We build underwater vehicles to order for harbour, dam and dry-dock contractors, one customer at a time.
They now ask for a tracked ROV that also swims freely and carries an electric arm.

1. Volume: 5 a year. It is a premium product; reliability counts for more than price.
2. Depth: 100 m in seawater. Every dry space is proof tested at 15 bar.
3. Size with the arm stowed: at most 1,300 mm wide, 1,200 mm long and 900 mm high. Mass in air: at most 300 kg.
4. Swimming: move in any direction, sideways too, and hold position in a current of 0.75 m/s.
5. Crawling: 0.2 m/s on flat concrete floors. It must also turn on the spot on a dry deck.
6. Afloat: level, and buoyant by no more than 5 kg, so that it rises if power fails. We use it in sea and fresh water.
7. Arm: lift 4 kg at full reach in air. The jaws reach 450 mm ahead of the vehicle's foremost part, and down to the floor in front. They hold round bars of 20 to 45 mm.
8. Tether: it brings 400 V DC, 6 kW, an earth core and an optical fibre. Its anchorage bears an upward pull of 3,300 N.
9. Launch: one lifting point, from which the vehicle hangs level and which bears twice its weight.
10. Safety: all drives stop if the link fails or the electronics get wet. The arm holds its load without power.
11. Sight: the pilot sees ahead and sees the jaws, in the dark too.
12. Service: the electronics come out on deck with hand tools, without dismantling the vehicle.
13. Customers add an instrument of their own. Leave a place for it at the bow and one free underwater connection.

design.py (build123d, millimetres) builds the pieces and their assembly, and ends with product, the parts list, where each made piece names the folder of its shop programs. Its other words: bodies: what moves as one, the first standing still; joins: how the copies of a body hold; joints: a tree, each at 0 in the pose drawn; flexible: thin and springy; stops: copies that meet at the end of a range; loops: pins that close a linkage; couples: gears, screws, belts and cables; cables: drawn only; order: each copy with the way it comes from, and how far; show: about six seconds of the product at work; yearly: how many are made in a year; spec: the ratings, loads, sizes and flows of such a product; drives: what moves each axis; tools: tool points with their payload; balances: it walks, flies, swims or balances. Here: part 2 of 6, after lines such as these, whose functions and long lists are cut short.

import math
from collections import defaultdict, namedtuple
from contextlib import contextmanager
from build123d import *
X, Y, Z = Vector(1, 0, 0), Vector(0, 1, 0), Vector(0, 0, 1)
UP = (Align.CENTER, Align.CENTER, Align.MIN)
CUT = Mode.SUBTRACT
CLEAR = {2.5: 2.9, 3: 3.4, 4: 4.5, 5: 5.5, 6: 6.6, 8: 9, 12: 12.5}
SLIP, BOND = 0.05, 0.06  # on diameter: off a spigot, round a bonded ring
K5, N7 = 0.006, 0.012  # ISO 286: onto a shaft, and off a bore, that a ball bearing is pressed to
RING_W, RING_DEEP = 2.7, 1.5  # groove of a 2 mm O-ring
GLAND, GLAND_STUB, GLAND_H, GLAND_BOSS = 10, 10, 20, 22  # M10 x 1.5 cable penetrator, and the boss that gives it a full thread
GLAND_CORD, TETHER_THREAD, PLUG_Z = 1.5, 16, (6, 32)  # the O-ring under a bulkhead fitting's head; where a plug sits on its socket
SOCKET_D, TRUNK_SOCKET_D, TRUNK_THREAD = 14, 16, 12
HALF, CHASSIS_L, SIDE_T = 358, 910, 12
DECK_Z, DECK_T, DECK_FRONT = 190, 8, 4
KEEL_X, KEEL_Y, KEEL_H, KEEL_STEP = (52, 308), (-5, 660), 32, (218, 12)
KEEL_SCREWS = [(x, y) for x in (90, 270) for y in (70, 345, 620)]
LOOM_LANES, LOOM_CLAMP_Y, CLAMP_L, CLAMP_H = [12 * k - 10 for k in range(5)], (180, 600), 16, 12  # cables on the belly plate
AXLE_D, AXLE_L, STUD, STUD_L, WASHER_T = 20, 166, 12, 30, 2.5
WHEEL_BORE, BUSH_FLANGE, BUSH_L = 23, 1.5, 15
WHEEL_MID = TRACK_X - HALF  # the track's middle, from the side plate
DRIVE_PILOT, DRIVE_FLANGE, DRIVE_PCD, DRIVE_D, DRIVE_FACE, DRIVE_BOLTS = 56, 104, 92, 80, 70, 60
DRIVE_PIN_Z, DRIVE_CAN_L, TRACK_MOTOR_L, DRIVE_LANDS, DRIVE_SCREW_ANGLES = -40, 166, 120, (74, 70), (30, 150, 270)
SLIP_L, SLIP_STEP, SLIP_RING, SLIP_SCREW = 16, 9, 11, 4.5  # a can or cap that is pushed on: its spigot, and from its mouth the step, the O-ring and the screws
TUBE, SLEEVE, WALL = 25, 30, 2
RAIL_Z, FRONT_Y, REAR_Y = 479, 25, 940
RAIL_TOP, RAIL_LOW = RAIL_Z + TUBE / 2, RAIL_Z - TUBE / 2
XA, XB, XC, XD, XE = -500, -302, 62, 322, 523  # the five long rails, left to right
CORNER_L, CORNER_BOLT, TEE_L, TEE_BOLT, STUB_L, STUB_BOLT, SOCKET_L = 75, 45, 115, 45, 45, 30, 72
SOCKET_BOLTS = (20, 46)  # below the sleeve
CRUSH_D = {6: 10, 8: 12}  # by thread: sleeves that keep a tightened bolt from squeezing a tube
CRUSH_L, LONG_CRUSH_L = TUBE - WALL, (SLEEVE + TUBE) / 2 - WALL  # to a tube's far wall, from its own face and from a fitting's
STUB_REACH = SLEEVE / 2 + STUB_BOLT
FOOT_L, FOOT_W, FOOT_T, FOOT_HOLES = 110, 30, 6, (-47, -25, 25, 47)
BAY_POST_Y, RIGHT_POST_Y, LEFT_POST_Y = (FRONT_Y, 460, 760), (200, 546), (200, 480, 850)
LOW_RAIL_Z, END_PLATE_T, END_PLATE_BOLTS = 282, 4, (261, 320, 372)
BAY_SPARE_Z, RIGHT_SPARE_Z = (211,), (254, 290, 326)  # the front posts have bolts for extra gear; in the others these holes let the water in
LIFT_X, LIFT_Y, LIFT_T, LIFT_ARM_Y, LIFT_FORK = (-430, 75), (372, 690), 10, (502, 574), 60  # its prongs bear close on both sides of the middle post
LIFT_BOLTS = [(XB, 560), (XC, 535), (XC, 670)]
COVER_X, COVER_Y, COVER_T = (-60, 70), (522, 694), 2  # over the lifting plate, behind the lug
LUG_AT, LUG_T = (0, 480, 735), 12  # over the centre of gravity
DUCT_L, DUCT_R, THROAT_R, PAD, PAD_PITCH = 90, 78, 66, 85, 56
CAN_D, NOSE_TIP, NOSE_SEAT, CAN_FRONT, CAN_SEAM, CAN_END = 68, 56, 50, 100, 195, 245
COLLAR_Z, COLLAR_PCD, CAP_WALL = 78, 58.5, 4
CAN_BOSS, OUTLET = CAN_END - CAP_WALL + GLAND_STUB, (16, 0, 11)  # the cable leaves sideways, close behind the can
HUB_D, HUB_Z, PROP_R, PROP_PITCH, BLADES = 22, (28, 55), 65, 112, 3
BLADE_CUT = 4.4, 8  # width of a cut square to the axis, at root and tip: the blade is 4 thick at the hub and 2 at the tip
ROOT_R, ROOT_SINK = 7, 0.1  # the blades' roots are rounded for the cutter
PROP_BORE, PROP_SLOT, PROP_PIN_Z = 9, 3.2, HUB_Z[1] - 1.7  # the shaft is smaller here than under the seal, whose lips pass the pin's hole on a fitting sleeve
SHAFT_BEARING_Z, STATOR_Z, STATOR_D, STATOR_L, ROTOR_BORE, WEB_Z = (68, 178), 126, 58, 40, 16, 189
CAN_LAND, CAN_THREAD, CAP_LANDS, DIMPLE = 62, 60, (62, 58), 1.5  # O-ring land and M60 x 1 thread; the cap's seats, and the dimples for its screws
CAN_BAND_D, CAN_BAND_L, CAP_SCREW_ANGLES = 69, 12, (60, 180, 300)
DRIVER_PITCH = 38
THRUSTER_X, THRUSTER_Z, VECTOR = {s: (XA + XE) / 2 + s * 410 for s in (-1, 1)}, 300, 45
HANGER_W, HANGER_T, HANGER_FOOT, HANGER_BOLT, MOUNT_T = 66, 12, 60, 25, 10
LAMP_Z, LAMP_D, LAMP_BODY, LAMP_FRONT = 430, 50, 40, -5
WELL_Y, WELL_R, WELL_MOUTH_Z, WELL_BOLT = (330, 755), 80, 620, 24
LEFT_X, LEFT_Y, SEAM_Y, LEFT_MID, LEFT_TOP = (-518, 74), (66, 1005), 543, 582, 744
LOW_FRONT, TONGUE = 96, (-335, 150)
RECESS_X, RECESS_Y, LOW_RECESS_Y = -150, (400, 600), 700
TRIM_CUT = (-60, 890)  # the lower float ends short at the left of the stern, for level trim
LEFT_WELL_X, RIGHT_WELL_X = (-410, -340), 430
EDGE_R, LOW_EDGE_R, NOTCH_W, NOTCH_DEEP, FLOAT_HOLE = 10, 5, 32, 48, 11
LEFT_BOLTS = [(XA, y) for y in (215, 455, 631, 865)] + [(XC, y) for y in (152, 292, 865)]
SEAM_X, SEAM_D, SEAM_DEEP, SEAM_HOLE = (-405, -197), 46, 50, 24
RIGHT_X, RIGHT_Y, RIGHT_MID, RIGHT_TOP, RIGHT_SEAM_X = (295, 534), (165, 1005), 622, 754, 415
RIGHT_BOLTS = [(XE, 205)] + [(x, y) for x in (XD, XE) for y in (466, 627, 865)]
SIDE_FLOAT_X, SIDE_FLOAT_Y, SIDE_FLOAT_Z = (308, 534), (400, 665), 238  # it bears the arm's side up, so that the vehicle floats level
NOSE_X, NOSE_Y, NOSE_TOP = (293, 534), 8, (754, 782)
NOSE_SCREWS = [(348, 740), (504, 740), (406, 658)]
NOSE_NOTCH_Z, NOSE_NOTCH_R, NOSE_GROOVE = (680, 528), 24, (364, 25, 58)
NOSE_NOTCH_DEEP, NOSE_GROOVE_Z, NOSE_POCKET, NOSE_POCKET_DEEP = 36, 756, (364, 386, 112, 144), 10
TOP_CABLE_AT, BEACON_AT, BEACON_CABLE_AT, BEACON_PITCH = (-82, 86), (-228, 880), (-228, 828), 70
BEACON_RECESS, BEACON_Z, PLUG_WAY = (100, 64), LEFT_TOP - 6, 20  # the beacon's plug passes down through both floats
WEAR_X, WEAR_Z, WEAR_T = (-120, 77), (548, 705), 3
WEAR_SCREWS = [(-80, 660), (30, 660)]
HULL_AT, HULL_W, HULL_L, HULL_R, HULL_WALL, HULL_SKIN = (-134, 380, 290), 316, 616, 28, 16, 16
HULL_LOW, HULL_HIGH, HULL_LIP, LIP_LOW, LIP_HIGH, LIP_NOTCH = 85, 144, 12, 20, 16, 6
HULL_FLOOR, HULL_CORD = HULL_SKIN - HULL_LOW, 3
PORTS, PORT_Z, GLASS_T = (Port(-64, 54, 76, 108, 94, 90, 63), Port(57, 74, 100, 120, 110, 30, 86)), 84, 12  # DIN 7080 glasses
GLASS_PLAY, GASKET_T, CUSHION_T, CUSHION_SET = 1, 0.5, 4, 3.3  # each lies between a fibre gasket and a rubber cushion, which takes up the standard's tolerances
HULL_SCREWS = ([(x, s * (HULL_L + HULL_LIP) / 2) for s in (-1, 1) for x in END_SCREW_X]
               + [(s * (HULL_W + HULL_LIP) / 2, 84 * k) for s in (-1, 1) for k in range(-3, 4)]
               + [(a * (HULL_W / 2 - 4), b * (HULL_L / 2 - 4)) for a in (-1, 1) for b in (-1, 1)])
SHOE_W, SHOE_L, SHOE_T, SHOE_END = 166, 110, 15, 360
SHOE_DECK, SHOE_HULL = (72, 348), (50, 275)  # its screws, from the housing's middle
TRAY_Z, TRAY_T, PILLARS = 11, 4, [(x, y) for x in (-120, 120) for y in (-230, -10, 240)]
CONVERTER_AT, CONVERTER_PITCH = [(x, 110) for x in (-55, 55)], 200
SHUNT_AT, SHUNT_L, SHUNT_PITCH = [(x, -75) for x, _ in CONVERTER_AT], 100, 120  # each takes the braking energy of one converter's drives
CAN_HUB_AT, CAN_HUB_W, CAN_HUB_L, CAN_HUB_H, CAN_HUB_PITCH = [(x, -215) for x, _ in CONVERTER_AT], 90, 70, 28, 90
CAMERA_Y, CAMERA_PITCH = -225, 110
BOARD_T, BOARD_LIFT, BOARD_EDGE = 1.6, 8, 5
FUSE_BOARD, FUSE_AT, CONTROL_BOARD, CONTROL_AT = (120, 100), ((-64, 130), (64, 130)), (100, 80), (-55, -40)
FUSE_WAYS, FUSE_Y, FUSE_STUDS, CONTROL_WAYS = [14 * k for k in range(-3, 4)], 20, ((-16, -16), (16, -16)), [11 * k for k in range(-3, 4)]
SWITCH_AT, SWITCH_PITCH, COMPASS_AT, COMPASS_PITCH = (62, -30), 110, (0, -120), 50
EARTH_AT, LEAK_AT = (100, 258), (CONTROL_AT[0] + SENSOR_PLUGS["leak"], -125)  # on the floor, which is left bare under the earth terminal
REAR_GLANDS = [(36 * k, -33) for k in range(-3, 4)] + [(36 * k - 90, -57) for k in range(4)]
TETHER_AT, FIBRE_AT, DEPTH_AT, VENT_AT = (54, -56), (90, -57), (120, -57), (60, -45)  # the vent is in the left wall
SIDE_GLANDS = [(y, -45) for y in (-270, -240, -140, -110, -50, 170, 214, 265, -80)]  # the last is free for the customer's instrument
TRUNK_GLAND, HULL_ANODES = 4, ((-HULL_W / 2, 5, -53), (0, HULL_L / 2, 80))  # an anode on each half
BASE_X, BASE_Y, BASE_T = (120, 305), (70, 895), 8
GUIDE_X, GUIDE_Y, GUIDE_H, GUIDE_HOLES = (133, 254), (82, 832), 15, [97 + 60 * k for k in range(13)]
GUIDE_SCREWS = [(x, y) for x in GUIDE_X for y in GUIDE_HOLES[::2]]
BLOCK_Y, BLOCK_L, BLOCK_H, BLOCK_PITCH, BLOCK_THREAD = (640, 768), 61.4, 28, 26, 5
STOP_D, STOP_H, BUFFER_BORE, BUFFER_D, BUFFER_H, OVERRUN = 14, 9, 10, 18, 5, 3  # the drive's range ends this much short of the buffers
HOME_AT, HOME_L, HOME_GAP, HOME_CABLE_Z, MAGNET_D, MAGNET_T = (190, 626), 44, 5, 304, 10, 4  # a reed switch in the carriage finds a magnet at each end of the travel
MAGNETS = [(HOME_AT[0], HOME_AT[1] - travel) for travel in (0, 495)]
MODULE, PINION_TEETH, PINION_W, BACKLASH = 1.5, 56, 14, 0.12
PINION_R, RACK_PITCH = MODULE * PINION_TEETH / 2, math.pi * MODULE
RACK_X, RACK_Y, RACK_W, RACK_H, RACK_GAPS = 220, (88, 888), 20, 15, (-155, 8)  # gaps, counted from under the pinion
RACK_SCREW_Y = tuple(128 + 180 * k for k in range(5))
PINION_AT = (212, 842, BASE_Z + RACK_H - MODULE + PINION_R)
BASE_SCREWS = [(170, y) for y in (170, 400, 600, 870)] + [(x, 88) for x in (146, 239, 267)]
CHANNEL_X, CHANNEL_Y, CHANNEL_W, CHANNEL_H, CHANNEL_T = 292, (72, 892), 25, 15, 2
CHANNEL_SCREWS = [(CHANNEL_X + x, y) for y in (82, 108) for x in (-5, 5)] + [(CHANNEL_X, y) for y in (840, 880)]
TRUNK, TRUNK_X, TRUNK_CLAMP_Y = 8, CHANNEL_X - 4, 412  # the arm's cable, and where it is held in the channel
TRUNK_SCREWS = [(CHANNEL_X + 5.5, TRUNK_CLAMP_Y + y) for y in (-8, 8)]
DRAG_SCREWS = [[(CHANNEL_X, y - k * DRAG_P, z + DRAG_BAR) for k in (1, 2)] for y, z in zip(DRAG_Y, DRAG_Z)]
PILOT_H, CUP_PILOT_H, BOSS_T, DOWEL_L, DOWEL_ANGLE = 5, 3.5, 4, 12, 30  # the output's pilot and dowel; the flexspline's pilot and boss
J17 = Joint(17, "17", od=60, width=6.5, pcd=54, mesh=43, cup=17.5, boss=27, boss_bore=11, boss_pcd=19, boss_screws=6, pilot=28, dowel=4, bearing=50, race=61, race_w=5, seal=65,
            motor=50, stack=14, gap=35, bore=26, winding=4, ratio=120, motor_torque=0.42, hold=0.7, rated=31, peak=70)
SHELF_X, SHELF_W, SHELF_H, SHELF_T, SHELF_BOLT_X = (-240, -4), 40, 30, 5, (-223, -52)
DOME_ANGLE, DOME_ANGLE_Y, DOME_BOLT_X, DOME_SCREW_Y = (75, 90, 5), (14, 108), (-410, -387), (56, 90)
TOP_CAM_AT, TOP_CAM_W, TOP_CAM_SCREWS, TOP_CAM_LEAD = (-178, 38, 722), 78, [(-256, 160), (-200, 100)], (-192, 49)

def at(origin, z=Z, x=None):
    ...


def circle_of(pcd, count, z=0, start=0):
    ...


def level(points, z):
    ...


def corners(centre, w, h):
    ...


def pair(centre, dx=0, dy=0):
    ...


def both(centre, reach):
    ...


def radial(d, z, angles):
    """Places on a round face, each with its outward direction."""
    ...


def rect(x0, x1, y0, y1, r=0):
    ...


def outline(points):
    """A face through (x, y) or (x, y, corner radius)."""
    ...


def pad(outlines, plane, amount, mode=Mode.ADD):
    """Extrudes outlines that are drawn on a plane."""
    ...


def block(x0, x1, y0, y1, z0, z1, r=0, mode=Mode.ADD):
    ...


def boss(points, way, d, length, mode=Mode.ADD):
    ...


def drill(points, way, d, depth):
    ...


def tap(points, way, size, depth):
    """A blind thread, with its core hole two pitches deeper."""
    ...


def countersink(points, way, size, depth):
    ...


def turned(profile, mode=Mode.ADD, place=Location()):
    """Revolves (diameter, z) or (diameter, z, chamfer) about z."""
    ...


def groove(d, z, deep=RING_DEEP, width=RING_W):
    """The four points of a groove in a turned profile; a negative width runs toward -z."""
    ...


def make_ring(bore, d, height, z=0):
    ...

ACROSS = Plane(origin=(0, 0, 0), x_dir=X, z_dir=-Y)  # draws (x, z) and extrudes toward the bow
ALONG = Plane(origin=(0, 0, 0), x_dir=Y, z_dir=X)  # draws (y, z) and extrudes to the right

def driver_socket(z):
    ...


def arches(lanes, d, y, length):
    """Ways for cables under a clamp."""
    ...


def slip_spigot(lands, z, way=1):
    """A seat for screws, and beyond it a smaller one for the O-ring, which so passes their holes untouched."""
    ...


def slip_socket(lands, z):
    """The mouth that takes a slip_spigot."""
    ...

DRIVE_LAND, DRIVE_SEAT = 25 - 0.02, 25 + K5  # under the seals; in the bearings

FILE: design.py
def make_drive_shaft(land=DRIVE_LAND, seat=DRIVE_SEAT):
    end, foot = SIDE_T + AXLE_L, 4 - DRIVE_FACE
    with BuildPart() as shaft:
        turned([(0, end + BUSH_L), (AXLE_D - SLIP, end + BUSH_L, 1), (AXLE_D - SLIP, end - 2), (WHEEL_BORE - 0.04, end - 2, 0.7), (WHEEL_BORE - 0.04, SIDE_T + 2), (24, SIDE_T + 2), (land, SIDE_T), (land, -1.5), (seat, -3), (seat, -16),
                (31, -16, 0.5), (31, foot + 12, 0.5), (seat, foot + 12), (seat, foot, 0.5), (16, foot, 0.5), (16, -28), (0, -28)])
        drill([(-20, 0, SIDE_T + WHEEL_MID)], X, 8, 40)
        drill([(-20, 0, DRIVE_PIN_Z)], X, 6, 40)
    return shaft.part


def make_motor_socket():
    with BuildPart() as socket:
        driver_socket(0)
    return socket.part


def make_track_motor():
    with BuildPart() as motor:
        turned([(18, 4), (47 - SLIP, 4), (47 - SLIP, 0), (68, 0), (68, -8), (52, -8), (52, -62), (50, -62), (50, -64), (52, -64), (52, -TRACK_MOTOR_L, 2), (0, -TRACK_MOTOR_L), (0, -10), (15.98, -10), (15.98, 2), (18, 2)])
        drill([(0, 0, 4)], -Z, 40, 1)
        drill(circle_of(DRIVE_BOLTS, 4, 0, 45), -Z, CLEAR[4], 8)
        add(make_motor_socket().moved(at((0, 0, -TRACK_MOTOR_L), -Z, X)))
    return motor.part


def make_track_motor_shaft():
    with BuildPart() as shaft:
        turned([(0, -9.9), (15.96, -9.9), (15.96, 39, 0.5), (0, 39)])
        drill([(-10, 0, DRIVE_FACE + DRIVE_PIN_Z)], X, 6, 20)
    return shaft.part


# ---------------------------------------------------------------- frame: tubes run along x from 0

def tube(size, length, *rows, plain=(), start=0):
    """Square tube. A row is (places, side, thread): bolt holes, opened on that side to take a crush sleeve. Plain holes are upright and pass M8."""
    with BuildPart() as part:
        with BuildSketch(Plane.YZ):
            Rectangle(size, size)
            Rectangle(size - 2 * WALL, size - 2 * WALL, mode=CUT)
        extrude(amount=length)
        for places, side, bolt in rows:
            mouths = [X * (x - start) + side * size / 2 for x in places]
            drill(mouths, -side, CLEAR[bolt], size)
            drill(mouths, -side, CRUSH_D[bolt] + 0.3, WALL)
        if plain:
            drill([(x - start, 0, size / 2) for x in plain], -Z, CLEAR[8], size)
    return part.part


def make_crush_sleeve():
    return make_ring(7, CRUSH_D[6], CRUSH_L, -CRUSH_L)


def make_long_crush_sleeve():
    return make_ring(7, CRUSH_D[6], LONG_CRUSH_L, -LONG_CRUSH_L)


def make_tie_rod_sleeve():
    return make_ring(9, CRUSH_D[8], CRUSH_L, -CRUSH_L)


LONG_START, LONG_END = FRONT_Y + SLEEVE / 2 + 1, REAR_Y - SLEEVE / 2 - 1
HANGER_X = {s: both(x, HANGER_BOLT) for s, x in THRUSTER_X.items()}
WELL_BOLT_Y = [y for well in WELL_Y for y in both(well, WELL_BOLT)]
POST_TEES = [(XC, y) for y in BAY_POST_Y[1:]] + [(XD, y) for y in RIGHT_POST_Y]

SIDE_BOLTS = [p for p in RIGHT_BOLTS if SIDE_FLOAT_Y[0] < p[1] < SIDE_FLOAT_Y[1]]  # these go on through the side float
RAIL_BOLTS = [p for p in LEFT_BOLTS + RIGHT_BOLTS if p not in SIDE_BOLTS]


def rail(start, end, *rows, plain=()):
    return tube(TUBE, end - start, *rows, plain=plain, start=start)


def long_rail(x, *rows):
    ends = [FRONT_Y + STUB_REACH, REAR_Y - STUB_REACH]
    tees = [y for post_x, post_y in POST_TEES if post_x == x for y in both(post_y, TEE_BOLT)]
    rods = [([y], -Z, 8) for bolt_x, y in RAIL_BOLTS if bolt_x == x]
    return rail(LONG_START, LONG_END, (ends + tees, Z, 6), *rods, *rows, plain=[y for bolt_x, y in SIDE_BOLTS if bolt_x == x])


def make_left_outer_rail():
    return long_rail(XA)


def make_left_inner_rail():
    return long_rail(XB, ([y for x, y in LIFT_BOLTS if x == XB], Z, 6), ([*LEFT_POST_Y, *WELL_BOLT_Y], -Y, 6))


def make_bay_rail():
    return long_rail(XC, ([y for x, y in LIFT_BOLTS if x == XC], Z, 6))


def make_right_inner_rail():
    return long_rail(XD, (WELL_BOLT_Y, Y, 6))


def make_right_outer_rail():
    return long_rail(XE)


def make_left_front_rail():
    return rail(XA - TUBE / 2, XC - SLEEVE / 2 - 1, ([XA + CORNER_BOLT, *both(XB, TEE_BOLT), XC - STUB_REACH, *DOME_BOLT_X], Z, 6), ([*HANGER_X[-1], *SHELF_BOLT_X], -Y, 6))


def make_right_front_rail():
    return rail(XD - TUBE / 2, XE + TUBE / 2, ([XD + CORNER_BOLT, XE - CORNER_BOLT], Z, 6), (HANGER_X[1], -Y, 6))


def make_rear_rail():
    return rail(XA - TUBE / 2, XE + TUBE / 2, ([XA + CORNER_BOLT, XE - CORNER_BOLT, *(x for tee in (XB, XC, XD) for x in both(tee, TEE_BOLT))], Z, 6), ([*HANGER_X[-1], *HANGER_X[1]], Y, 6))


def make_corner_sleeve():
    return tube(SLEEVE, CORNER_L, ([SLEEVE / 2 + CORNER_BOLT], Z, 6))


def make_tee_sleeve():
    return tube(SLEEVE, TEE_L, (both(TEE_L / 2, TEE_BOLT), Z, 6))


def make_stub_sleeve():
    return tube(SLEEVE, STUB_L, ([STUB_BOLT], Z, 6))


def make_post_socket():
    return tube(SLEEVE, SOCKET_L, (SOCKET_BOLTS, Z, 6))


POST_LOW, SLEEVE_LOW = DECK_Z + FOOT_T, RAIL_Z - SLEEVE / 2
SOCKET_BOLT_Z = [SLEEVE_LOW - s for s in SOCKET_BOLTS]


def make_bay_post():
    return rail(POST_LOW, SLEEVE_LOW, (SOCKET_BOLT_Z, Z, 6), (END_PLATE_BOLTS + BAY_SPARE_Z, Y, 6))


def make_right_post():
    return rail(POST_LOW, SLEEVE_LOW, (SOCKET_BOLT_Z, Z, 6), (RIGHT_SPARE_Z, Y, 6))


def make_left_post():
    return rail(POST_LOW, RAIL_TOP, ([RAIL_Z], -Z, 6))


def low_rail(k):
    return tube(TUBE, BAY_POST_Y[k + 1] - BAY_POST_Y[k] - TUBE - 2 * END_PLATE_T, plain=[40])  # the hole floods it


def make_front_low_rail():
    return low_rail(0)


def make_rear_low_rail():
    return low_rail(1)


def make_end_plate():
    with BuildPart() as plate:
        block(-TUBE / 2, TUBE / 2, END_PLATE_BOLTS[0] - LOW_RAIL_Z - 10, END_PLATE_BOLTS[-1] - LOW_RAIL_Z + 12, 0, END_PLATE_T, 2)
        drill([(0, z - LOW_RAIL_Z, 0) for z in END_PLATE_BOLTS], Z, CLEAR[6], END_PLATE_T)
    return plate.part


def make_post_foot():
    with BuildPart() as foot:
        block(-FOOT_L / 2, FOOT_L / 2, -FOOT_W / 2, FOOT_W / 2, 0, FOOT_T, 2)
        drill([(x, 0, 0) for x in FOOT_HOLES], Z, CLEAR[6], FOOT_T)
        drill([(0, 0, 0)], Z, 9, FOOT_T)  # drains the post
    return foot.part


def make_lifting_plate():
    (left, right), (front, rear), (near, far), throat = LIFT_X, LIFT_Y, both(BAY_POST_Y[1], LIFT_FORK), XC - SLEEVE / 2 - 3
    with BuildPart() as plate:
        pad([[(left, LIFT_ARM_Y[0], 6), (RECESS_X - 60, LIFT_ARM_Y[0], 40), (-40, front, 40), (right, front, 6), (right, near, 3), (throat, near, 6), (throat, far, 6), (right, far, 3), (right, rear, 6),
              (RECESS_X, rear, 6), (RECESS_X, LIFT_ARM_Y[1], 30), (left, LIFT_ARM_Y[1], 6)]], Plane.XY, LIFT_T)
        drill(level(LIFT_BOLTS, 0), Z, 6, LIFT_T)  # it lifts the rails from below; the screws only keep it there
        drill([(x, SEAM_Y, 0) for x in SEAM_X], Z, 8, LIFT_T)
    return plate.part


def make_recess_cover():
    with BuildPart() as cover:
        block(*COVER_X, *COVER_Y, 0, COVER_T, 4)
        drill([(x, y, 0) for x, y in LIFT_BOLTS if x == XC], Z, CLEAR[6], COVER_T)
    return cover.part


def make_tube_cap():  # z = 0 is the end of a corner sleeve; its plug goes on into the rail
    plug = TUBE / 2 - WALL + 0.02
    with BuildPart() as cap:
        block(-SLEEVE / 2, SLEEVE / 2, -SLEEVE / 2, SLEEVE / 2, 0, 5, 3)
        fillet(cap.faces().sort_by(Axis.Z)[-1].edges(), 2.5)
        block(-plug, plug, -plug, plug, -16, 0, 1)
        block(2 - plug, plug - 2, 2 - plug, plug - 2, -16, 0, mode=CUT)
    return cap.part


def make_lifting_lug():
    high = LUG_AT[2] - RAIL_LOW
    with BuildPart() as lug:
        pad([[(-70, 0), (34, 0), (20, high - 45, 30), (20, high + 20, 19), (-20, high + 20, 19), (-20, high - 45, 30)]], ACROSS.offset(-LUG_T / 2), LUG_T)
        drill([(0, -LUG_T / 2, high)], Y, 17, LUG_T)
    return lug.part


def make_shackle():  # the pin lies along z, the bow along x
    with BuildPart() as shackle:
        with BuildLine(Plane.XZ) as bow:
            side = Line((8, 17), (30, 17))
            Spline(side @ 1, (56, 24), (80, 0), (56, -24), (30, -17), tangents=((1, 0), (-1, 0)))
            Line((30, -17), (8, -17))
        with BuildSketch(Plane(origin=(8, 0, 17), z_dir=X)):
            Circle(6.4)
        sweep(path=bow.line)
        boss([(0, 0, 10), (0, 0, -24)], Z, 32, 14)
        drill([(0, 0, -24)], Z, 16, 14)
        drill([(0, 0, 10)], Z, 16.4, 14)
    return shackle.part


def make_shackle_pin():  # it is moused with wire through its eye
    with BuildPart() as pin:
        turned([(0, -25), (16, -25, 1), (16, 24), (22, 24), (22, 28), (0, 28)])
        boss([(-3, 0, 35)], X, 18, 6)
        drill([(-3, 0, 36)], X, 6, 6)
    return pin.part


# ---------------------------------------------------------------- thrusters

COLLAR_SCREWS = circle_of(COLLAR_PCD, 6, COLLAR_Z, 30)


def screw_spigot(land, major, z):
    """An O-ring land, a relief and a 1 mm thread, 16 long from z."""
    return [(land - SLIP, z), *groove(land - SLIP, z + 2), (land - SLIP, z + 7, 0.3), (major - 1.6, z + 7), (major - 1.6, z + 9), (major, z + 9), (major, z + 16, 0.7)]


def screw_socket(land, major, bore, z):
    """The mouth that takes a screw_spigot, 20 deep from z."""
    return [(land, z, 0.7), (land, z + 8), (major, z + 8), (major, z + 17), (major + 0.5, z + 17), (major + 0.5, z + 20), (bore, z + 20)]


def make_duct():
    with BuildPart() as duct:
        with BuildSketch(Plane.XZ):
            with BuildLine():
                Line((THROAT_R + 1.5, 0), (THROAT_R + 4.5, 0))
                ThreePointArc((THROAT_R + 4.5, 0), (DUCT_R - 2.5, 42), (DUCT_R, DUCT_L - 4))
                ThreePointArc((DUCT_R, DUCT_L - 4), (DUCT_R - 3.5, DUCT_L), (DUCT_R - 7.5, DUCT_L - 3))
                ThreePointArc((DUCT_R - 7.5, DUCT_L - 3), (THROAT_R + 1.2, 73), (THROAT_R, 58))
                Polyline((THROAT_R, 58), (THROAT_R, 26), (THROAT_R + 1.5, 0))
            make_face()
        revolve(axis=Axis.Z)
        turned([(NOSE_SEAT + 0.6, COLLAR_Z), (CAN_D - 2, COLLAR_Z), (CAN_D, DUCT_L), (NOSE_SEAT + 0.6, DUCT_L)])
        for angle in (0, 120, 240):
            pad([[(31, COLLAR_Z), (72, 58), (72, 84), (31, DUCT_L)]], ACROSS.rotated((0, 0, angle)).offset(-4), 8)  # struts
        pad([rect(-11, 11, 6, DUCT_L - 6, 8)], ALONG.offset(THROAT_R + 4), PAD - THROAT_R - 4)
        drill([(PAD, 0, z) for z in both(DUCT_L / 2, PAD_PITCH / 2)], -X, 3.8, 14)
        drill(COLLAR_SCREWS, Z, CLEAR[4], DUCT_L - COLLAR_Z)
    return duct.part


def rooted(blade, heel):
    """A blade's outline with its root rounded into the hub, inside which it runs to a point."""
    with BuildSketch(mode=Mode.PRIVATE) as sketch:
        add(blade)
        Circle(HUB_D / 2 - ROOT_SINK)
        fillet(sketch.vertices().filter_by(lambda v: 0 < v.X < HUB_D / 2 and abs(v.Y) > 1), ROOT_R)
    edges = [e for e in sketch.edges() if (e @ 0.5).length > HUB_D / 2]
    ends = [p for e in edges for p in (e @ 0, e @ 1) if p.length < HUB_D / 2]
    return Face(Wire(edges + [Edge.make_line(p, (heel, 0)) for p in ends]))


def blade_section():  # square to the axis, at the hub's middle
    return rooted(outline([(6, -BLADE_CUT[0] / 2), (PROP_R + 5, -BLADE_CUT[1] / 2), (PROP_R + 5, BLADE_CUT[1] / 2), (6, BLADE_CUT[0] / 2)]), 2)


def blade_plan():
    tip, root = Vector(PROP_R, 0).rotate(Axis.Z, 28), Vector(HUB_D / 2 - 2, 0).rotate(Axis.Z, 16)
    belly = Vector(0.6 * PROP_R, 0).rotate(Axis.Z, 36)
    with BuildSketch(mode=Mode.PRIVATE) as plan:
        with BuildLine():
            ThreePointArc(tip, (PROP_R, 0), (tip.X, -tip.Y))
            Line((root.X, -root.Y), root)
            for s in (-1, 1):
                ThreePointArc(*((p.X, s * p.Y) for p in (root, belly, tip)))
        make_face()
        fillet(plan.vertices().filter_by(lambda v: v.X > 0.8 * PROP_R and abs(v.Y) > 1), 8)
    return rooted(plan.face(), 6)


def make_right_propeller():
    low, length = HUB_Z[0] - 4, HUB_Z[1] - HUB_Z[0] + 8
    turn = 360 * length / PROP_PITCH
    start = blade_section().rotate(Axis.Z, -turn / 2).translate((0, 0, low))
    with BuildPart(mode=Mode.PRIVATE) as blade:
        extrude(Pos(0, 0, HUB_Z[0]) * blade_plan(), amount=HUB_Z[1] - HUB_Z[0], dir=Z)
        add(Solid.extrude_linear_with_rotation(start, (0, 0, low), (0, 0, length), turn), mode=Mode.INTERSECT)
    with BuildPart() as propeller:
        boss([(0, 0, HUB_Z[0])], Z, HUB_D, HUB_Z[1] - HUB_Z[0])
        with PolarLocations(0, BLADES, start_angle=180 / BLADES):
            add(blade.part)
        drill([(0, 0, HUB_Z[0])], Z, PROP_BORE, HUB_Z[1] - HUB_Z[0])
        block(*both(0, HUB_D / 2 + 1), *both(0, PROP_SLOT / 2), HUB_Z[1] - PROP_SLOT, HUB_Z[1], mode=CUT)  # takes the drive pin
    return propeller.part


def make_left_propeller():
    with BuildPart() as propeller:
        add(make_right_propeller())
        mirror(about=Plane.XZ, mode=Mode.REPLACE)
    return propeller.part


def make_bullet_nut():
    with BuildPart() as nut:
        with BuildSketch(Plane.XZ):
            with BuildLine():
                Polyline((0, 0), (0, HUB_Z[0]), (HUB_D / 2, HUB_Z[0]), (HUB_D / 2, 16))
                TangentArc((HUB_D / 2, 16), (2, 0), tangent=(0, -1))
                Line((0, 0), (2, 0))
            make_face()
        revolve(axis=Axis.Z)
        tap([(0, 0, HUB_Z[0])], -Z, 8, 14)
    return nut.part


def make_thruster_nose():
    with BuildPart() as nose:
        turned([(22, NOSE_TIP, 0.5), (28, NOSE_TIP), (NOSE_SEAT, COLLAR_Z), (NOSE_SEAT, DUCT_L), (CAN_D, DUCT_L, 0.5), (CAN_D, CAN_FRONT, 0.3), *screw_spigot(CAN_LAND, CAN_THREAD, CAN_FRONT),
                (48, CAN_FRONT + 16), (48, CAN_FRONT + 2), (34, 84), (26 - N7, 80), (26 - N7, SHAFT_BEARING_Z[0]), (20, SHAFT_BEARING_Z[0]), (20, NOSE_TIP + 7), (22, NOSE_TIP + 7)])
        tap(level(COLLAR_SCREWS, DUCT_L), Z, 4, 5.5)
    return nose.part


def make_thruster_can():  # the rear bearing slides in its seat
    seat, stack_end = SHAFT_BEARING_Z[1], STATOR_Z + STATOR_L
    with BuildPart() as can:
        turned([*screw_socket(CAN_LAND, CAN_THREAD, STATOR_D + BOND, CAN_FRONT), (STATOR_D + BOND, stack_end), (55.5, stack_end), (55.5, seat - 2), (26.02, seat - 2, 0.5), (26.02, seat + 8.2), (21, seat + 8.2), (21, WEB_Z),
                (50, WEB_Z), (50, CAN_SEAM + SLIP_L), *slip_spigot(CAP_LANDS, CAN_SEAM)[::-1], (CAN_BAND_D, CAN_SEAM, 1), (CAN_BAND_D, CAN_SEAM - CAN_BAND_L), (CAN_D, CAN_SEAM - CAN_BAND_L - 1), (CAN_D, CAN_FRONT, 0.3)])
        for point, out in radial(CAP_LANDS[0], CAN_SEAM + SLIP_SCREW, CAP_SCREW_ANGLES):  # they also take the hook spanner that tightens the can
            drill([point], -out, 3.2, DIMPLE)
        tap(level(pair((0, 0), DRIVER_PITCH), WEB_Z), -Z, 3, 7)
        drill([(0, DRIVER_PITCH / 2, WEB_Z)], -Z, 8.5, WEB_Z - seat + 2)  # the phase leads
    return can.part


def make_thruster_cap():
    with BuildPart() as cap:
        turned([*slip_socket(CAP_LANDS, CAN_SEAM), (CAP_LANDS[1], CAN_END - CAP_WALL), (GLAND, CAN_END - CAP_WALL), (GLAND, CAN_BOSS), (GLAND_BOSS, CAN_BOSS, 0.5), (GLAND_BOSS, CAN_END),
                (CAN_D, CAN_END, 2), (CAN_D, CAN_SEAM, 1)])
        for point, out in radial(CAN_D, CAN_SEAM + SLIP_SCREW, CAP_SCREW_ANGLES):
            drill([point], -out, 3, 4)
    return cap.part


PROP_LAND, PROP_SEAT, LAND_Z = 10 - 0.03, 10 + K5, NOSE_TIP + 1.5  # under the seal; in the bearings; where the lead-in to the seal's land ends


def make_propeller_shaft(land=PROP_LAND, seat=PROP_SEAT):
    (front, rear), neck = SHAFT_BEARING_Z, PROP_BORE - 0.03
    with BuildPart() as shaft:
        turned([(0, 16), (8, 16, 0.8), (8, HUB_Z[0] - 1.5), (6.2, HUB_Z[0] - 1.5), (6.2, HUB_Z[0] + 1), (neck, HUB_Z[0] + 1), (neck, LAND_Z - 2), (land, LAND_Z),
                (land, front - 3.5), (seat, front - 2), (seat, front + 8), (14, front + 8), (14, STATOR_Z - 8),
                (20, STATOR_Z - 8), (20, STATOR_Z - 2), (ROTOR_BORE - 0.04, STATOR_Z - 2), (ROTOR_BORE - 0.04, rear - 8, 0.5), (14, rear - 8), (14, rear), (seat, rear), (seat, rear + 8, 0.5), (0, rear + 8)])
        drill([(-5, 0, PROP_PIN_Z)], X, 3, 10)
    return shaft.part


def make_stator(d, bore, length, winding, slots):
    with BuildPart() as stator:
        turned([(bore, 0), (bore + 2, 0), (bore + 2, -winding, 1), (d - 4, -winding, 1), (d - 4, 0), (d, 0), (d, length), (d - 4, length), (d - 4, length + winding, 1), (bore + 2, length + winding, 1), (bore + 2, length), (bore, length)])
        with PolarLocations(bore / 2, slots):
            Box(1.6, 1.2, length, align=UP, mode=CUT)
    return stator.part


def make_rotor(bore, d, length, poles):
    with BuildPart() as rotor:
        turned([(bore, -2), (d, -2), (d, length + 2), (bore, length + 2)])
        with Locations((0, 0, -2)):
            with PolarLocations(d / 2, poles):
                Box(4, 0.6, length + 4, align=UP, mode=CUT)
    return rotor.part


def make_driver(d, lift, screw, high):
    """A round motor driver on its two spacers."""
    with BuildPart() as board:
        boss([(0, 0, lift)], Z, d, BOARD_T)
        boss(level(pair((0, 0), DRIVER_PITCH), 0), Z, 5.5, lift)
        pad([rect(x - 3, x + 3, y - 3, y + 3) for x in (-9, 0, 9) for y in (-12, 12)] + [rect(-5, 5, -5, 5)], Plane.XY.offset(lift + BOARD_T), high)
        driver_socket(lift + BOARD_T)
        drill(level(pair((0, 0), DRIVER_PITCH), 0), Z, CLEAR[screw], lift + BOARD_T)
    return board.part


HANGER_LOW = THRUSTER_Z + PAD


def make_thruster_hanger():
    with BuildPart() as hanger:
        block(-HANGER_W / 2, HANGER_W / 2, -HANGER_FOOT / 2, HANGER_FOOT / 2, 0, MOUNT_T)
        block(-HANGER_W / 2, HANGER_W / 2, -HANGER_T / 2, HANGER_T / 2, MOUNT_T, RAIL_TOP - HANGER_LOW)
        drill(circle_of(PAD_PITCH, 4, 0, VECTOR), Z, 5.2, MOUNT_T)
        drill([(x, -HANGER_T / 2, RAIL_Z - HANGER_LOW) for x in both(0, HANGER_BOLT)], Y, 6, HANGER_T)
        drill([(0, -HANGER_T / 2, LAMP_Z - HANGER_LOW)], Y, LAMP_BODY + 0.2, HANGER_T)
        drill([(HANGER_W / 2, 0, LAMP_Z - HANGER_LOW)], -X, 5, HANGER_W / 2)
    return hanger.part


def make_thruster_plate():
    holes = [WELL_MOUTH_Z - z - RAIL_Z for z in both(DUCT_L / 2, PAD_PITCH / 2)]
    with BuildPart() as plate:
        pad([[(-35, -TUBE / 2, 4), (35, -TUBE / 2, 4), (35, TUBE / 2, 10), (14, holes[0] + 12, 6), (-14, holes[0] + 12, 6), (-35, TUBE / 2, 10)]], Plane.XY, MOUNT_T)
        drill([(x, 0, 0) for x in both(0, WELL_BOLT)], Z, 6, MOUNT_T)
        drill([(0, y, 0) for y in holes], Z, 5.2, MOUNT_T)
    return plate.part


# ---------------------------------------------------------------- floats, each but the nose standing on z = 0

def span(x0, x1, y0, y1):
    return rect(x0 - 6, x1 + 6, y0 - 6, y1 + 6, 8)


FITTINGS = ([span(x - TEE_L / 2, x + TEE_L / 2, REAR_Y - 60, REAR_Y + 15) for x in (XB, XC, XD)] + [span(x - 15, x + 15, y - TEE_L / 2, y + TEE_L / 2) for x, y in POST_TEES]
            + [span(x - 60, x + 60, REAR_Y - 60, REAR_Y + 15) for x in (XA, XE)] + [span(x - 8, x + 8, y - 8, y + 8) for x, y in LIFT_BOLTS if x == XB])
FITTING_DEEP = 10


def float_block(plan, height, top=0, bottom=0):
    pad([plan], Plane.XY, height)
    for r, k in ((top, -1), (bottom, 0)):
        if r:
            fillet(faces().sort_by(Axis.Z)[k].edges(), r)


def within(points, y0, y1):
    return [p for p in points if y0 < p[1] < y1]


def slot(x0, x1, y, r, z, deep):
    with BuildSketch(Plane.XY.offset(z)) as sketch:
        with Locations(((x0 + x1) / 2, y)):
            SlotCenterToCenter(abs(x1 - x0), 2 * r)
    extrude(sketch.sketch, amount=deep, dir=Z, mode=CUT)


def bolt_notches(bolts, middle, height):
    for x, y in bolts:
        slot(x, x + math.copysign(60, x - middle), y, NOTCH_W / 2, height - NOTCH_DEEP, NOTCH_DEEP)


def left_float_holes(well, y0, y1, height):
    slot(*LEFT_WELL_X, well, WELL_R, 0, height)
    drill(level(within(LEFT_BOLTS, y0, y1), 0), Z, FLOAT_HOLE, height)
    drill([(x, SEAM_Y, 0) for x in SEAM_X], Z, SEAM_HOLE, height)


(L0, L1), LEFT_H, LOW_H = LEFT_X, LEFT_TOP - LEFT_MID, LEFT_MID - RAIL_TOP
UPPER_FRONT_PLAN = [(L0, LEFT_Y[0], 14), (L1, LEFT_Y[0], 14), (L1, RECESS_Y[0], 14), (RECESS_X, RECESS_Y[0], 20), (RECESS_X, SEAM_Y, 14), (L0, SEAM_Y, 14)]
UPPER_REAR_PLAN = [(L0, SEAM_Y, 14), (RECESS_X, SEAM_Y, 14), (RECESS_X, RECESS_Y[1], 20), (L1, RECESS_Y[1], 14), (L1, LEFT_Y[1], 14), (L0, LEFT_Y[1], 14)]
LOWER_FRONT_PLAN = [(L0, TONGUE[1], 14), (TONGUE[0], TONGUE[1], 20), (TONGUE[0], LOW_FRONT, 14), (L1, LOW_FRONT, 14), *UPPER_FRONT_PLAN[2:]]
LOWER_REAR_PLAN = [*UPPER_REAR_PLAN[:2], (RECESS_X, LOW_RECESS_Y, 20), (L1, LOW_RECESS_Y, 14), (L1, LEFT_Y[1], 14), (TRIM_CUT[0], LEFT_Y[1], 14), (*TRIM_CUT, 20), (L0, TRIM_CUT[1], 14)]


def make_left_front_float():
    with BuildPart() as foam:
        float_block(UPPER_FRONT_PLAN, LEFT_H, EDGE_R, LOW_EDGE_R)
        left_float_holes(WELL_Y[0], 0, SEAM_Y, LEFT_H)
        bolt_notches(within(LEFT_BOLTS, 0, SEAM_Y), XB, LEFT_H)
        drill([(x, SEAM_Y, LEFT_H) for x in SEAM_X], -Z, SEAM_D, SEAM_DEEP)
        drill(level([TOP_CABLE_AT], 0), Z, 16, LEFT_H)
        drill(level(TOP_CAM_SCREWS, LEFT_H), -Z, 4.5, 42)
        drill([(x, RECESS_Y[0], z - LEFT_MID) for x, z in WEAR_SCREWS], -Y, 4.5, 50)
    return foam.part

def make_left_rear_float():
    with BuildPart() as foam:
        float_block(UPPER_REAR_PLAN, LEFT_H, EDGE_R, LOW_EDGE_R)
        left_float_holes(WELL_Y[1], SEAM_Y, REAR_Y, LEFT_H)
        bolt_notches(within(LEFT_BOLTS, SEAM_Y, REAR_Y), XB, LEFT_H)
        drill([(x, SEAM_Y, LEFT_H) for x in SEAM_X], -Z, SEAM_D, SEAM_DEEP)
        drill(level([BEACON_CABLE_AT], 0), Z, PLUG_WAY, LEFT_H)
        slot(*both(BEACON_AT[0], (BEACON_RECESS[0] - BEACON_RECESS[1]) / 2), BEACON_AT[1], BEACON_RECESS[1] / 2, BEACON_Z - LEFT_MID, LEFT_TOP - BEACON_Z)
        drill(level(pair(BEACON_AT, BEACON_PITCH), BEACON_Z - LEFT_MID), -Z, 4.5, 42)
    return foam.part


def make_lower_front_float():
    with BuildPart() as foam:
        float_block(LOWER_FRONT_PLAN, LOW_H, bottom=LOW_EDGE_R)
        left_float_holes(WELL_Y[0], 0, SEAM_Y, LOW_H)
    return foam.part


def make_lower_rear_float():
    with BuildPart() as foam:
        float_block(LOWER_REAR_PLAN, LOW_H, bottom=LOW_EDGE_R)
        left_float_holes(WELL_Y[1], SEAM_Y, REAR_Y, LOW_H)
        drill(level([BEACON_CABLE_AT], 0), Z, PLUG_WAY, LOW_H)
        pad(FITTINGS, Plane.XY, FITTING_DEEP, CUT)  # room for the frame's fittings
    return foam.part


RIGHT_H, RIGHT_LOW_H = RIGHT_TOP - RIGHT_MID, RIGHT_MID - RAIL_TOP
RIGHT_PLANS = rect(*RIGHT_X, RIGHT_Y[0], SEAM_Y, 14), rect(*RIGHT_X, SEAM_Y, RIGHT_Y[1], 14)


def right_float_holes(y0, y1, low, height):
    for well in WELL_Y:
        if y0 < well < y1:
            slot(RIGHT_X[0] - 20, RIGHT_WELL_X, well, WELL_R, 0, height)
    drill(level(within(RIGHT_BOLTS, y0, y1), 0), Z, FLOAT_HOLE, height)
    screws = [(x, y0, z - low) for x, z in NOSE_SCREWS if y0 == RIGHT_Y[0] and 0 < z - low < height]
    if screws:
        drill(screws, Y, 4.5, 45)


def right_float(plan):
    y0, y1 = plan[0][1], plan[2][1]
    with BuildPart() as foam:
        float_block(plan, RIGHT_H, EDGE_R)
        right_float_holes(y0, y1, RIGHT_MID, RIGHT_H)
        bolt_notches(within(RIGHT_BOLTS, y0, y1), RIGHT_SEAM_X, RIGHT_H)
        drill([(RIGHT_SEAM_X, SEAM_Y, RIGHT_H)], -Z, SEAM_D, SEAM_DEEP)
    return foam.part


def make_right_front_float():
    return right_float(RIGHT_PLANS[0])


def make_right_rear_float():
    return right_float(RIGHT_PLANS[1])


def make_right_lower_float():
    with BuildPart() as foam:
        float_block(rect(*RIGHT_X, *RIGHT_Y, 14), RIGHT_LOW_H)
        right_float_holes(*RIGHT_Y, RAIL_TOP, RIGHT_LOW_H)
        pad(FITTINGS, Plane.XY, FITTING_DEEP, CUT)
    return foam.part


NOSE_LOW = RAIL_Z + SLEEVE / 2
NOSE_PROFILE = [(y, z, 11) for y, z in ((NOSE_Y, NOSE_LOW), (RIGHT_Y[0], NOSE_LOW), (RIGHT_Y[0], NOSE_TOP[1]), (NOSE_Y, NOSE_TOP[0]))]


def make_nose_float():
    x, r, inset = NOSE_GROOVE
    with BuildPart() as foam:
        pad([NOSE_PROFILE], ALONG.offset(NOSE_X[0]), NOSE_X[1] - NOSE_X[0])
        fillet([e for k in (0, -1) for e in foam.faces().sort_by(Axis.X)[k].edges()], EDGE_R)
        front = ACROSS.offset(-NOSE_Y)
        pad([rect(x - r, x + r, NOSE_Y + inset, RIGHT_Y[0] + 2 * r, r - 0.5)], Plane.XY.offset(NOSE_GROOVE_Z), NOSE_TOP[1] - NOSE_GROOVE_Z, CUT)
        block(*NOSE_POCKET, NOSE_GROOVE_Z - NOSE_POCKET_DEEP, NOSE_GROOVE_Z, 10.5, CUT)
        pad([rect(NOSE_X[1] - 38, NOSE_X[1] + 40, z - NOSE_NOTCH_R, z + NOSE_NOTCH_R, NOSE_NOTCH_R - 0.5) for z in NOSE_NOTCH_Z], front, -NOSE_NOTCH_DEEP, CUT)
        drill([(x, NOSE_Y, z) for x, z in NOSE_SCREWS], Y, 7.5, RIGHT_Y[0] - NOSE_Y)
        drill([(NOSE_X[1] - 24, NOSE_Y, NOSE_NOTCH_Z[0])], Y, 8, 80)
        drill([(x, y, NOSE_LOW) for x, y in ((XD + CORNER_BOLT, FRONT_Y), (XE - CORNER_BOLT, FRONT_Y), (XD, FRONT_Y + STUB_REACH), (XE, FRONT_Y + STUB_REACH), (XD, RIGHT_POST_Y[0] - TEE_BOLT))], Z, 14, 5)  # over bolt heads
    return foam.part


KEEL_PLAN = [(KEEL_X[0], KEEL_Y[0], 14), (KEEL_STEP[0], KEEL_Y[0], 6), (KEEL_STEP[0] + 8, KEEL_STEP[1], 12), *rect(*KEEL_X, KEEL_STEP[1], KEEL_Y[1], 14)[1:]]


def make_keel_float():
    with BuildPart() as foam:
        float_block(KEEL_PLAN, KEEL_H, bottom=LOW_EDGE_R)
        drill([(x, KEEL_Y[0], KEEL_H) for x in (110, 195)], -Z, 36, 8)
        drill(level(KEEL_SCREWS, 0), Z, 7, KEEL_H)
        drill(level(KEEL_SCREWS, 0), Z, 22, 12)
    return foam.part


SIDE_FLOAT_H = RAIL_LOW - SIDE_FLOAT_Z


def make_side_float():
    (x0, x1), (y0, y1), post = SIDE_FLOAT_X, SIDE_FLOAT_Y, both(RIGHT_POST_Y[1], TEE_L / 2 + 4.5)
    with BuildPart() as foam:
        float_block([*rect(x0, x1, y0, y1, 14), (x0, post[1], 6), (XD + SLEEVE, post[1], 14), (XD + SLEEVE, post[0], 14), (x0, post[0], 6)], SIDE_FLOAT_H)
        drill(level(SIDE_BOLTS, 0), Z, FLOAT_HOLE, SIDE_FLOAT_H)
    return foam.part


def make_wear_plate():
    with BuildPart() as plate:
        block(*WEAR_X, *WEAR_Z, 0, WEAR_T, 5)
        drill(level(WEAR_SCREWS, 0), Z, 7, WEAR_T)
    return plate.part


# ---------------------------------------------------------------- pressure housing

def hull_plan(grow):
    return rect(-HULL_W / 2 - grow, HULL_W / 2 + grow, -HULL_L / 2 - grow, HULL_L / 2 + grow, HULL_R + grow)


def port_screws(port):
    return [(port.x + u, -HULL_L / 2, PORT_Z + v) for u, v, _ in circle_of(port.pcd, 3, 0, port.start)]


CORD_LINE = -HULL_WALL / 2
FLOOR_UNITS = {"Converter": (CONVERTER_AT, CONVERTER_PITCH), "Shunt regulator": (SHUNT_AT, SHUNT_PITCH), "CAN hub": (CAN_HUB_AT, CAN_HUB_PITCH)}  # the sea cools them through the floor
FLOOR_SCREWS = [p for centres, pitch in FLOOR_UNITS.values() for centre in centres for p in pair(centre, dy=pitch)]
REAR_SOCKETS = [(x, HULL_L / 2, z) for x, z in REAR_GLANDS]
TRUNK_SOCKET = REAR_SOCKETS.pop(TRUNK_GLAND)
NOTCHED = [(port.x, -(HULL_L + HULL_LIP) / 2) for port in PORTS]


def make_lower_hull():
    with BuildPart() as hull:
        pad([hull_plan(0)], Plane.XY, -HULL_LOW)
        pad([hull_plan(HULL_LIP)], Plane.XY, -LIP_LOW)
        pad([hull_plan(-HULL_WALL)], Plane.XY, HULL_FLOOR, CUT)
        extrude(outline(hull_plan(CORD_LINE + 2)) - outline(hull_plan(CORD_LINE - 2)), amount=0.77 * HULL_CORD, dir=-Z, mode=CUT)
        tap(level(HULL_SCREWS, 0), -Z, 5, 11)
        tap(level([*PILLARS, *FLOOR_SCREWS, EARTH_AT], HULL_FLOOR), -Z, 5, 9)
        tap(level(corners((0, 0), 2 * SHOE_HULL[0], 2 * SHOE_HULL[1]), -HULL_LOW), Z, 6, 9)
        drill([*REAR_SOCKETS, *((x, HULL_L / 2, z) for x, z in (FIBRE_AT, DEPTH_AT))], -Y, GLAND, HULL_WALL)
        drill([TRUNK_SOCKET], -Y, TRUNK_THREAD, HULL_WALL)
        tap([HULL_ANODES[0]], X, 6, 9.5)
        drill([(TETHER_AT[0], HULL_L / 2, TETHER_AT[1])], -Y, TETHER_THREAD, HULL_WALL)
        drill([(-HULL_W / 2, y, z) for y, z in (*SIDE_GLANDS, VENT_AT)], X, GLAND, HULL_WALL)
    return hull.part


def make_upper_hull():
    front = -HULL_L / 2
    with BuildPart() as hull:
        pad([hull_plan(0)], Plane.XY, HULL_HIGH)
        pad([hull_plan(HULL_LIP)], Plane.XY, LIP_HIGH)
        pad([hull_plan(-HULL_WALL)], Plane.XY, HULL_HIGH - HULL_SKIN, CUT)
        drill(level(HULL_SCREWS, 0), Z, CLEAR[5], LIP_HIGH)
        tap([HULL_ANODES[1]], -Y, 6, 9.5)
        for port in PORTS:
            drill([(port.x, front, PORT_Z)], Y, port.opening - 4, HULL_WALL)
            add(make_ring(port.opening + 1.4, port.opening + 1.4 + 2 * RING_W, RING_DEEP - GASKET_T).moved(at((port.x, front, PORT_Z), Y)), mode=CUT)
            tap(port_screws(port), Y, 5, 9)
            pad([rect(port.x - 15, port.x + 15, LIP_HIGH - LIP_NOTCH, LIP_HIGH + 10, 3.5)], ACROSS.offset(-front), HULL_LIP, CUT)
    return hull.part


def make_hull_seal():
    with BuildPart() as cord:
        path = outline(hull_plan(CORD_LINE)).outer_wire()
        with BuildSketch(Plane(origin=path @ 0, z_dir=path % 0)):
            Circle(HULL_CORD / 2)
        sweep(path=path)
    return cord.part


def window_ring(port):
    pocket, deep = port.glass + GLASS_PLAY, GASKET_T + GLASS_T + CUSHION_SET
    with BuildPart() as ring:
        turned([(pocket, 0, 0.5), (port.flange, 0), (port.flange, 8, 0.7), (port.boss, 8), (port.boss, 24, 0.7), (port.opening, 24, 1), (port.opening, deep), (pocket, deep)])
        drill(circle_of(port.pcd, 3, 0, port.start), Z, CLEAR[5], 8)
    return ring.part


def make_small_window_ring():
    return window_ring(PORTS[0])


def make_large_window_ring():
    return window_ring(PORTS[1])


def make_window_gasket(port):
    return make_ring(port.opening - 4, port.opening + 1, GASKET_T)


def make_window_cushion(port):
    return make_ring(port.opening + 1, port.glass, CUSHION_T)


def make_hull_shoe():  # y = 0 is its outer end
    with BuildPart() as shoe:
        block(-SHOE_W / 2, SHOE_W / 2, 0, SHOE_L, 0, SHOE_T, 4)
        for (x, y), z, way in ((SHOE_DECK, SHOE_T, -Z), (SHOE_HULL, 0, Z)):
            drill(level(pair((0, SHOE_END - y), 2 * x), z), way, CLEAR[6], SHOE_T)
            drill(level(pair((0, SHOE_END - y), 2 * x), z), way, 11, 6.5)
        drill(level(pair((0, 14), 108), 0), Z, 4.5, SHOE_T)
    return shoe.part


def board_holes(size, centre=(0, 0)):
    return corners(centre, size[0] - 2 * BOARD_EDGE, size[1] - 2 * BOARD_EDGE)


BOARD_POSTS = [p for centre in FUSE_AT for p in board_holes(FUSE_BOARD, centre)] + board_holes(CONTROL_BOARD, CONTROL_AT)
UNIT_SCREWS = [p for port in PORTS for p in pair((port.x, CAMERA_Y), dx=CAMERA_PITCH - 26)] + pair(SWITCH_AT, dy=SWITCH_PITCH) + pair(COMPASS_AT, COMPASS_PITCH)


def make_electronics_tray():
    with BuildPart() as tray:
        block(-132, 132, -270, 255, 0, TRAY_T, 12)
        pad([rect(-112, 112, 196, 232, 6), rect(-100, 100, 36, 68, 6), rect(-118, -60, -150, -100, 12)], Plane.XY, TRAY_T, CUT)
        drill(level(PILLARS, 0), Z, CLEAR[5], TRAY_T)
        drill(level(BOARD_POSTS, 0), Z, 3, TRAY_T)
        drill(level(UNIT_SCREWS, 0), Z, 4, TRAY_T)
    return tray.part


def bare_board(size):
    block(-size[0] / 2, size[0] / 2, -size[1] / 2, size[1] / 2, 0, BOARD_T)
    drill(level(board_holes(size), 0), Z, 3.2, BOARD_T)


def make_fuse_board():
    with BuildPart() as board:
        bare_board(FUSE_BOARD)
        drill([(x, FUSE_Y, 0) for x in FUSE_WAYS], Z, 2.4, BOARD_T)  # the fuse holders' pegs
    return board.part


def make_control_board():
    with BuildPart() as board:
        bare_board(CONTROL_BOARD)
    return board.part


def make_eared_box(w, length, h, pitch, screw):
    """A potted module on a base with two screw holes along y."""
    with BuildPart() as box:
        block(-w / 2, w / 2, -pitch / 2 - 7, pitch / 2 + 7, 0, 4, 3)
        block(-w / 2, w / 2, -length / 2, length / 2, 4, h, 3)
        drill(level(pair((0, 0), dy=pitch), 0), Z, CLEAR[screw], 4)
    return box.part


def make_block_camera(lens):
    high, reach = PORT_Z - TRAY_Z - TRAY_T, HULL_L / 2 - HULL_WALL - 2 + CAMERA_Y
    with BuildPart() as camera:
        block(-CAMERA_PITCH / 2 + 6, CAMERA_PITCH / 2 - 6, -25, 25, 0, 4, 3)
        block(-20, 20, -25, 25, 4, high - 32)
        block(-32, 32, -30, 60, high - 32, high + 32, 3)
        turned([(0, 30), (lens, 30), (lens, reach), (lens - 6, reach), (lens - 6, reach - 4), (lens - 22, reach - 8), (0, reach - 6)], place=at((0, 0, high), -Y))
        drill(level(pair((0, 0), CAMERA_PITCH - 26), 0), Z, CLEAR[4], 4)
    return camera.part


def make_leak_probe():
    with BuildPart() as probe:
        block(-5, 5, -10, 10, 0, 5, 1)
    return probe.part


# ---------------------------------------------------------------- slide

def make_slide_base():
    with BuildPart() as base:
        block(*BASE_X, *BASE_Y, 0, BASE_T, 3)
        pad([rect(152, 200, y0, y1, 8) for y0, y1 in ((205, 365), (435, 565), (635, 835))], Plane.XY, BASE_T, CUT)
        drill(level(GUIDE_SCREWS + TRUNK_SCREWS, 0), Z, 4, BASE_T)
        drill(level(DRAG_SCREWS[0], 0), Z, 3, BASE_T)
        drill(level(BASE_SCREWS + CHANNEL_SCREWS, 0), Z, CLEAR[5], BASE_T)
        countersink([(RACK_X, y, 0) for y in RACK_SCREW_Y], Z, 4, BASE_T)
        drill(level(MAGNETS, BASE_T), -Z, MAGNET_D, MAGNET_T)
    return base.part


def guide_section(play):
    w, n, h = 7.5 + play, 5.5 + play, GUIDE_H
    side = [(w, -play), (w, 0.3 * h), (n, 0.45 * h), (n, 0.66 * h), (w, 0.8 * h), (w, 0.95 * h + play), (w - 0.05 * h, h + play)]
    return side + [(-x, z) for x, z in side[::-1]]


def make_guide_rail():
    with BuildPart() as guide:
        pad([guide_section(0)], ACROSS.offset(-GUIDE_Y[1]), GUIDE_Y[1] - GUIDE_Y[0])
        drill([(0, y, GUIDE_H) for y in GUIDE_HOLES], -Z, CLEAR[4], GUIDE_H)
        drill([(0, y, GUIDE_H) for y in GUIDE_HOLES], -Z, 7.5, 5.3)
    return guide.part


def make_guide_block():
    with BuildPart() as carriage:
        block(-17, 17, -19.7, 19.7, 4.3, BLOCK_H)
        block(-16.5, 16.5, -BLOCK_L / 2, BLOCK_L / 2, 4.3, BLOCK_H - 1.2)
        pad([guide_section(0.05)], ACROSS.offset(-BLOCK_L / 2), BLOCK_L, CUT)
        drill(level(corners((0, 0), BLOCK_PITCH, BLOCK_PITCH), BLOCK_H), -Z, 4, BLOCK_THREAD)
    return carriage.part


def make_rail_stop():  # its spigot takes the knock in the rail's counterbore
    with BuildPart() as stop:
        turned([(CLEAR[4], -5), (7.4, -5, 0.3), (7.4, 0), (BUFFER_BORE, 0, 0.3), (BUFFER_BORE, BUFFER_H), (STOP_D, BUFFER_H), (STOP_D, STOP_H, 0.5), (CLEAR[4], STOP_H)])
    return stop.part


def make_home_switch():
    with BuildPart() as switch:
        turned([(0, 0), (8, 0, 0.6), (8, HOME_L), (5, HOME_L), (5, HOME_L + 6), (0, HOME_L + 6)])
    return switch.part


def make_rack():  # the pitch line lies on z = 0, and a gap on y = 0
    lean, wide = math.tan(math.radians(20)), RACK_PITCH / 4 + BACKLASH / 2
    gap = [(s * (wide + z * lean), z) for s, z in ((-1, -1.25 * MODULE), (1, -1.25 * MODULE), (1, MODULE), (-1, MODULE))]
    with BuildPart() as rack:
        block(-RACK_W / 2, RACK_W / 2, RACK_Y[0] - PINION_AT[1], RACK_Y[1] - PINION_AT[1], MODULE - RACK_H, MODULE)
        pad([[(y + k * RACK_PITCH, z) for y, z in gap] for k in range(RACK_GAPS[0], RACK_GAPS[1] + 1)], ALONG.offset(-RACK_W / 2), RACK_W, CUT)
        tap([(0, y - PINION_AT[1], MODULE - RACK_H) for y in RACK_SCREW_Y], Z, 4, 7)
    return rack.part


def output_seat(j, thickness, place=Location()):
    """What a link has for a joint's output, which lies on z = 0: the pilot's bore, the dowel's hole and six bolt holes."""
    turned([(0, 0), (j.pilot + 1, 0), (j.pilot, 0.5), (j.pilot, thickness), (0, thickness)], CUT, place)
    way = (place * Pos(Z)).position - place.position
    for points, d in ((circle_of(j.output_pcd, 6), CLEAR[4]), (circle_of(j.output_pcd, 1, 0, -DOWEL_ANGLE), j.dowel)):
        drill([(place * Pos(p)).position for p in points], way, d, thickness)


def make_pinion():  # a tooth points along x
    base, root, tip = PINION_R * math.cos(math.radians(20)), PINION_R - 1.25 * MODULE, PINION_R + MODULE

    def involute(r):
        return math.tan(math.acos(base / r)) - math.acos(base / r)

    def flank(r, side):
        return Vector(r, 0).rotate(Axis.Z, side * math.degrees((RACK_PITCH / 2 - BACKLASH) / (2 * PINION_R) + involute(PINION_R) - involute(r)))

    with BuildPart() as pinion:
        Cylinder(root, PINION_W, align=UP)
        with BuildSketch(mode=Mode.PRIVATE) as tooth:
            with BuildLine():
                for side in (-1, 1):
                    ThreePointArc(flank(root - 0.2, side), flank(PINION_R, side), flank(tip, side))
                Line(flank(tip, -1), flank(tip, 1))
                Line(flank(root - 0.2, -1), flank(root - 0.2, 1))
            make_face()
        with BuildSketch():
            with PolarLocations(0, PINION_TEETH):
                add(tooth.sketch)
        extrude(amount=PINION_W)
        output_seat(J17, PINION_W)
    return pinion.part


def make_cable_channel():
    w, t = CHANNEL_W, CHANNEL_T
    with BuildPart() as channel:
        pad([[(-w / 2, 0), (w / 2, 0), (w / 2, CHANNEL_H), (w / 2 - t, CHANNEL_H), (w / 2 - t, t), (t - w / 2, t), (t - w / 2, CHANNEL_H), (-w / 2, CHANNEL_H)]], ALONG, CHANNEL_Y[1] - CHANNEL_Y[0])
        for screws, size in ((CHANNEL_SCREWS, 5), (TRUNK_SCREWS, 4), (DRAG_SCREWS[0], 3)):
            drill([(y - CHANNEL_Y[0], CHANNEL_X - x, 0) for x, y, *_ in screws], Z, CLEAR[size], t)
    return channel.part


def make_trunk_clamp():
    with BuildPart() as clamp:
        block(*both(CHANNEL_X, CHANNEL_W / 2 - CHANNEL_T - 0.4), *both(TRUNK_CLAMP_Y, CLAMP_L), 0, CLAMP_H, 2)
        arches([TRUNK_X], TRUNK, TRUNK_CLAMP_Y, 2 * CLAMP_L)
        drill(level(TRUNK_SCREWS, 0), Z, CLEAR[4], CLAMP_H)
    return clamp.part
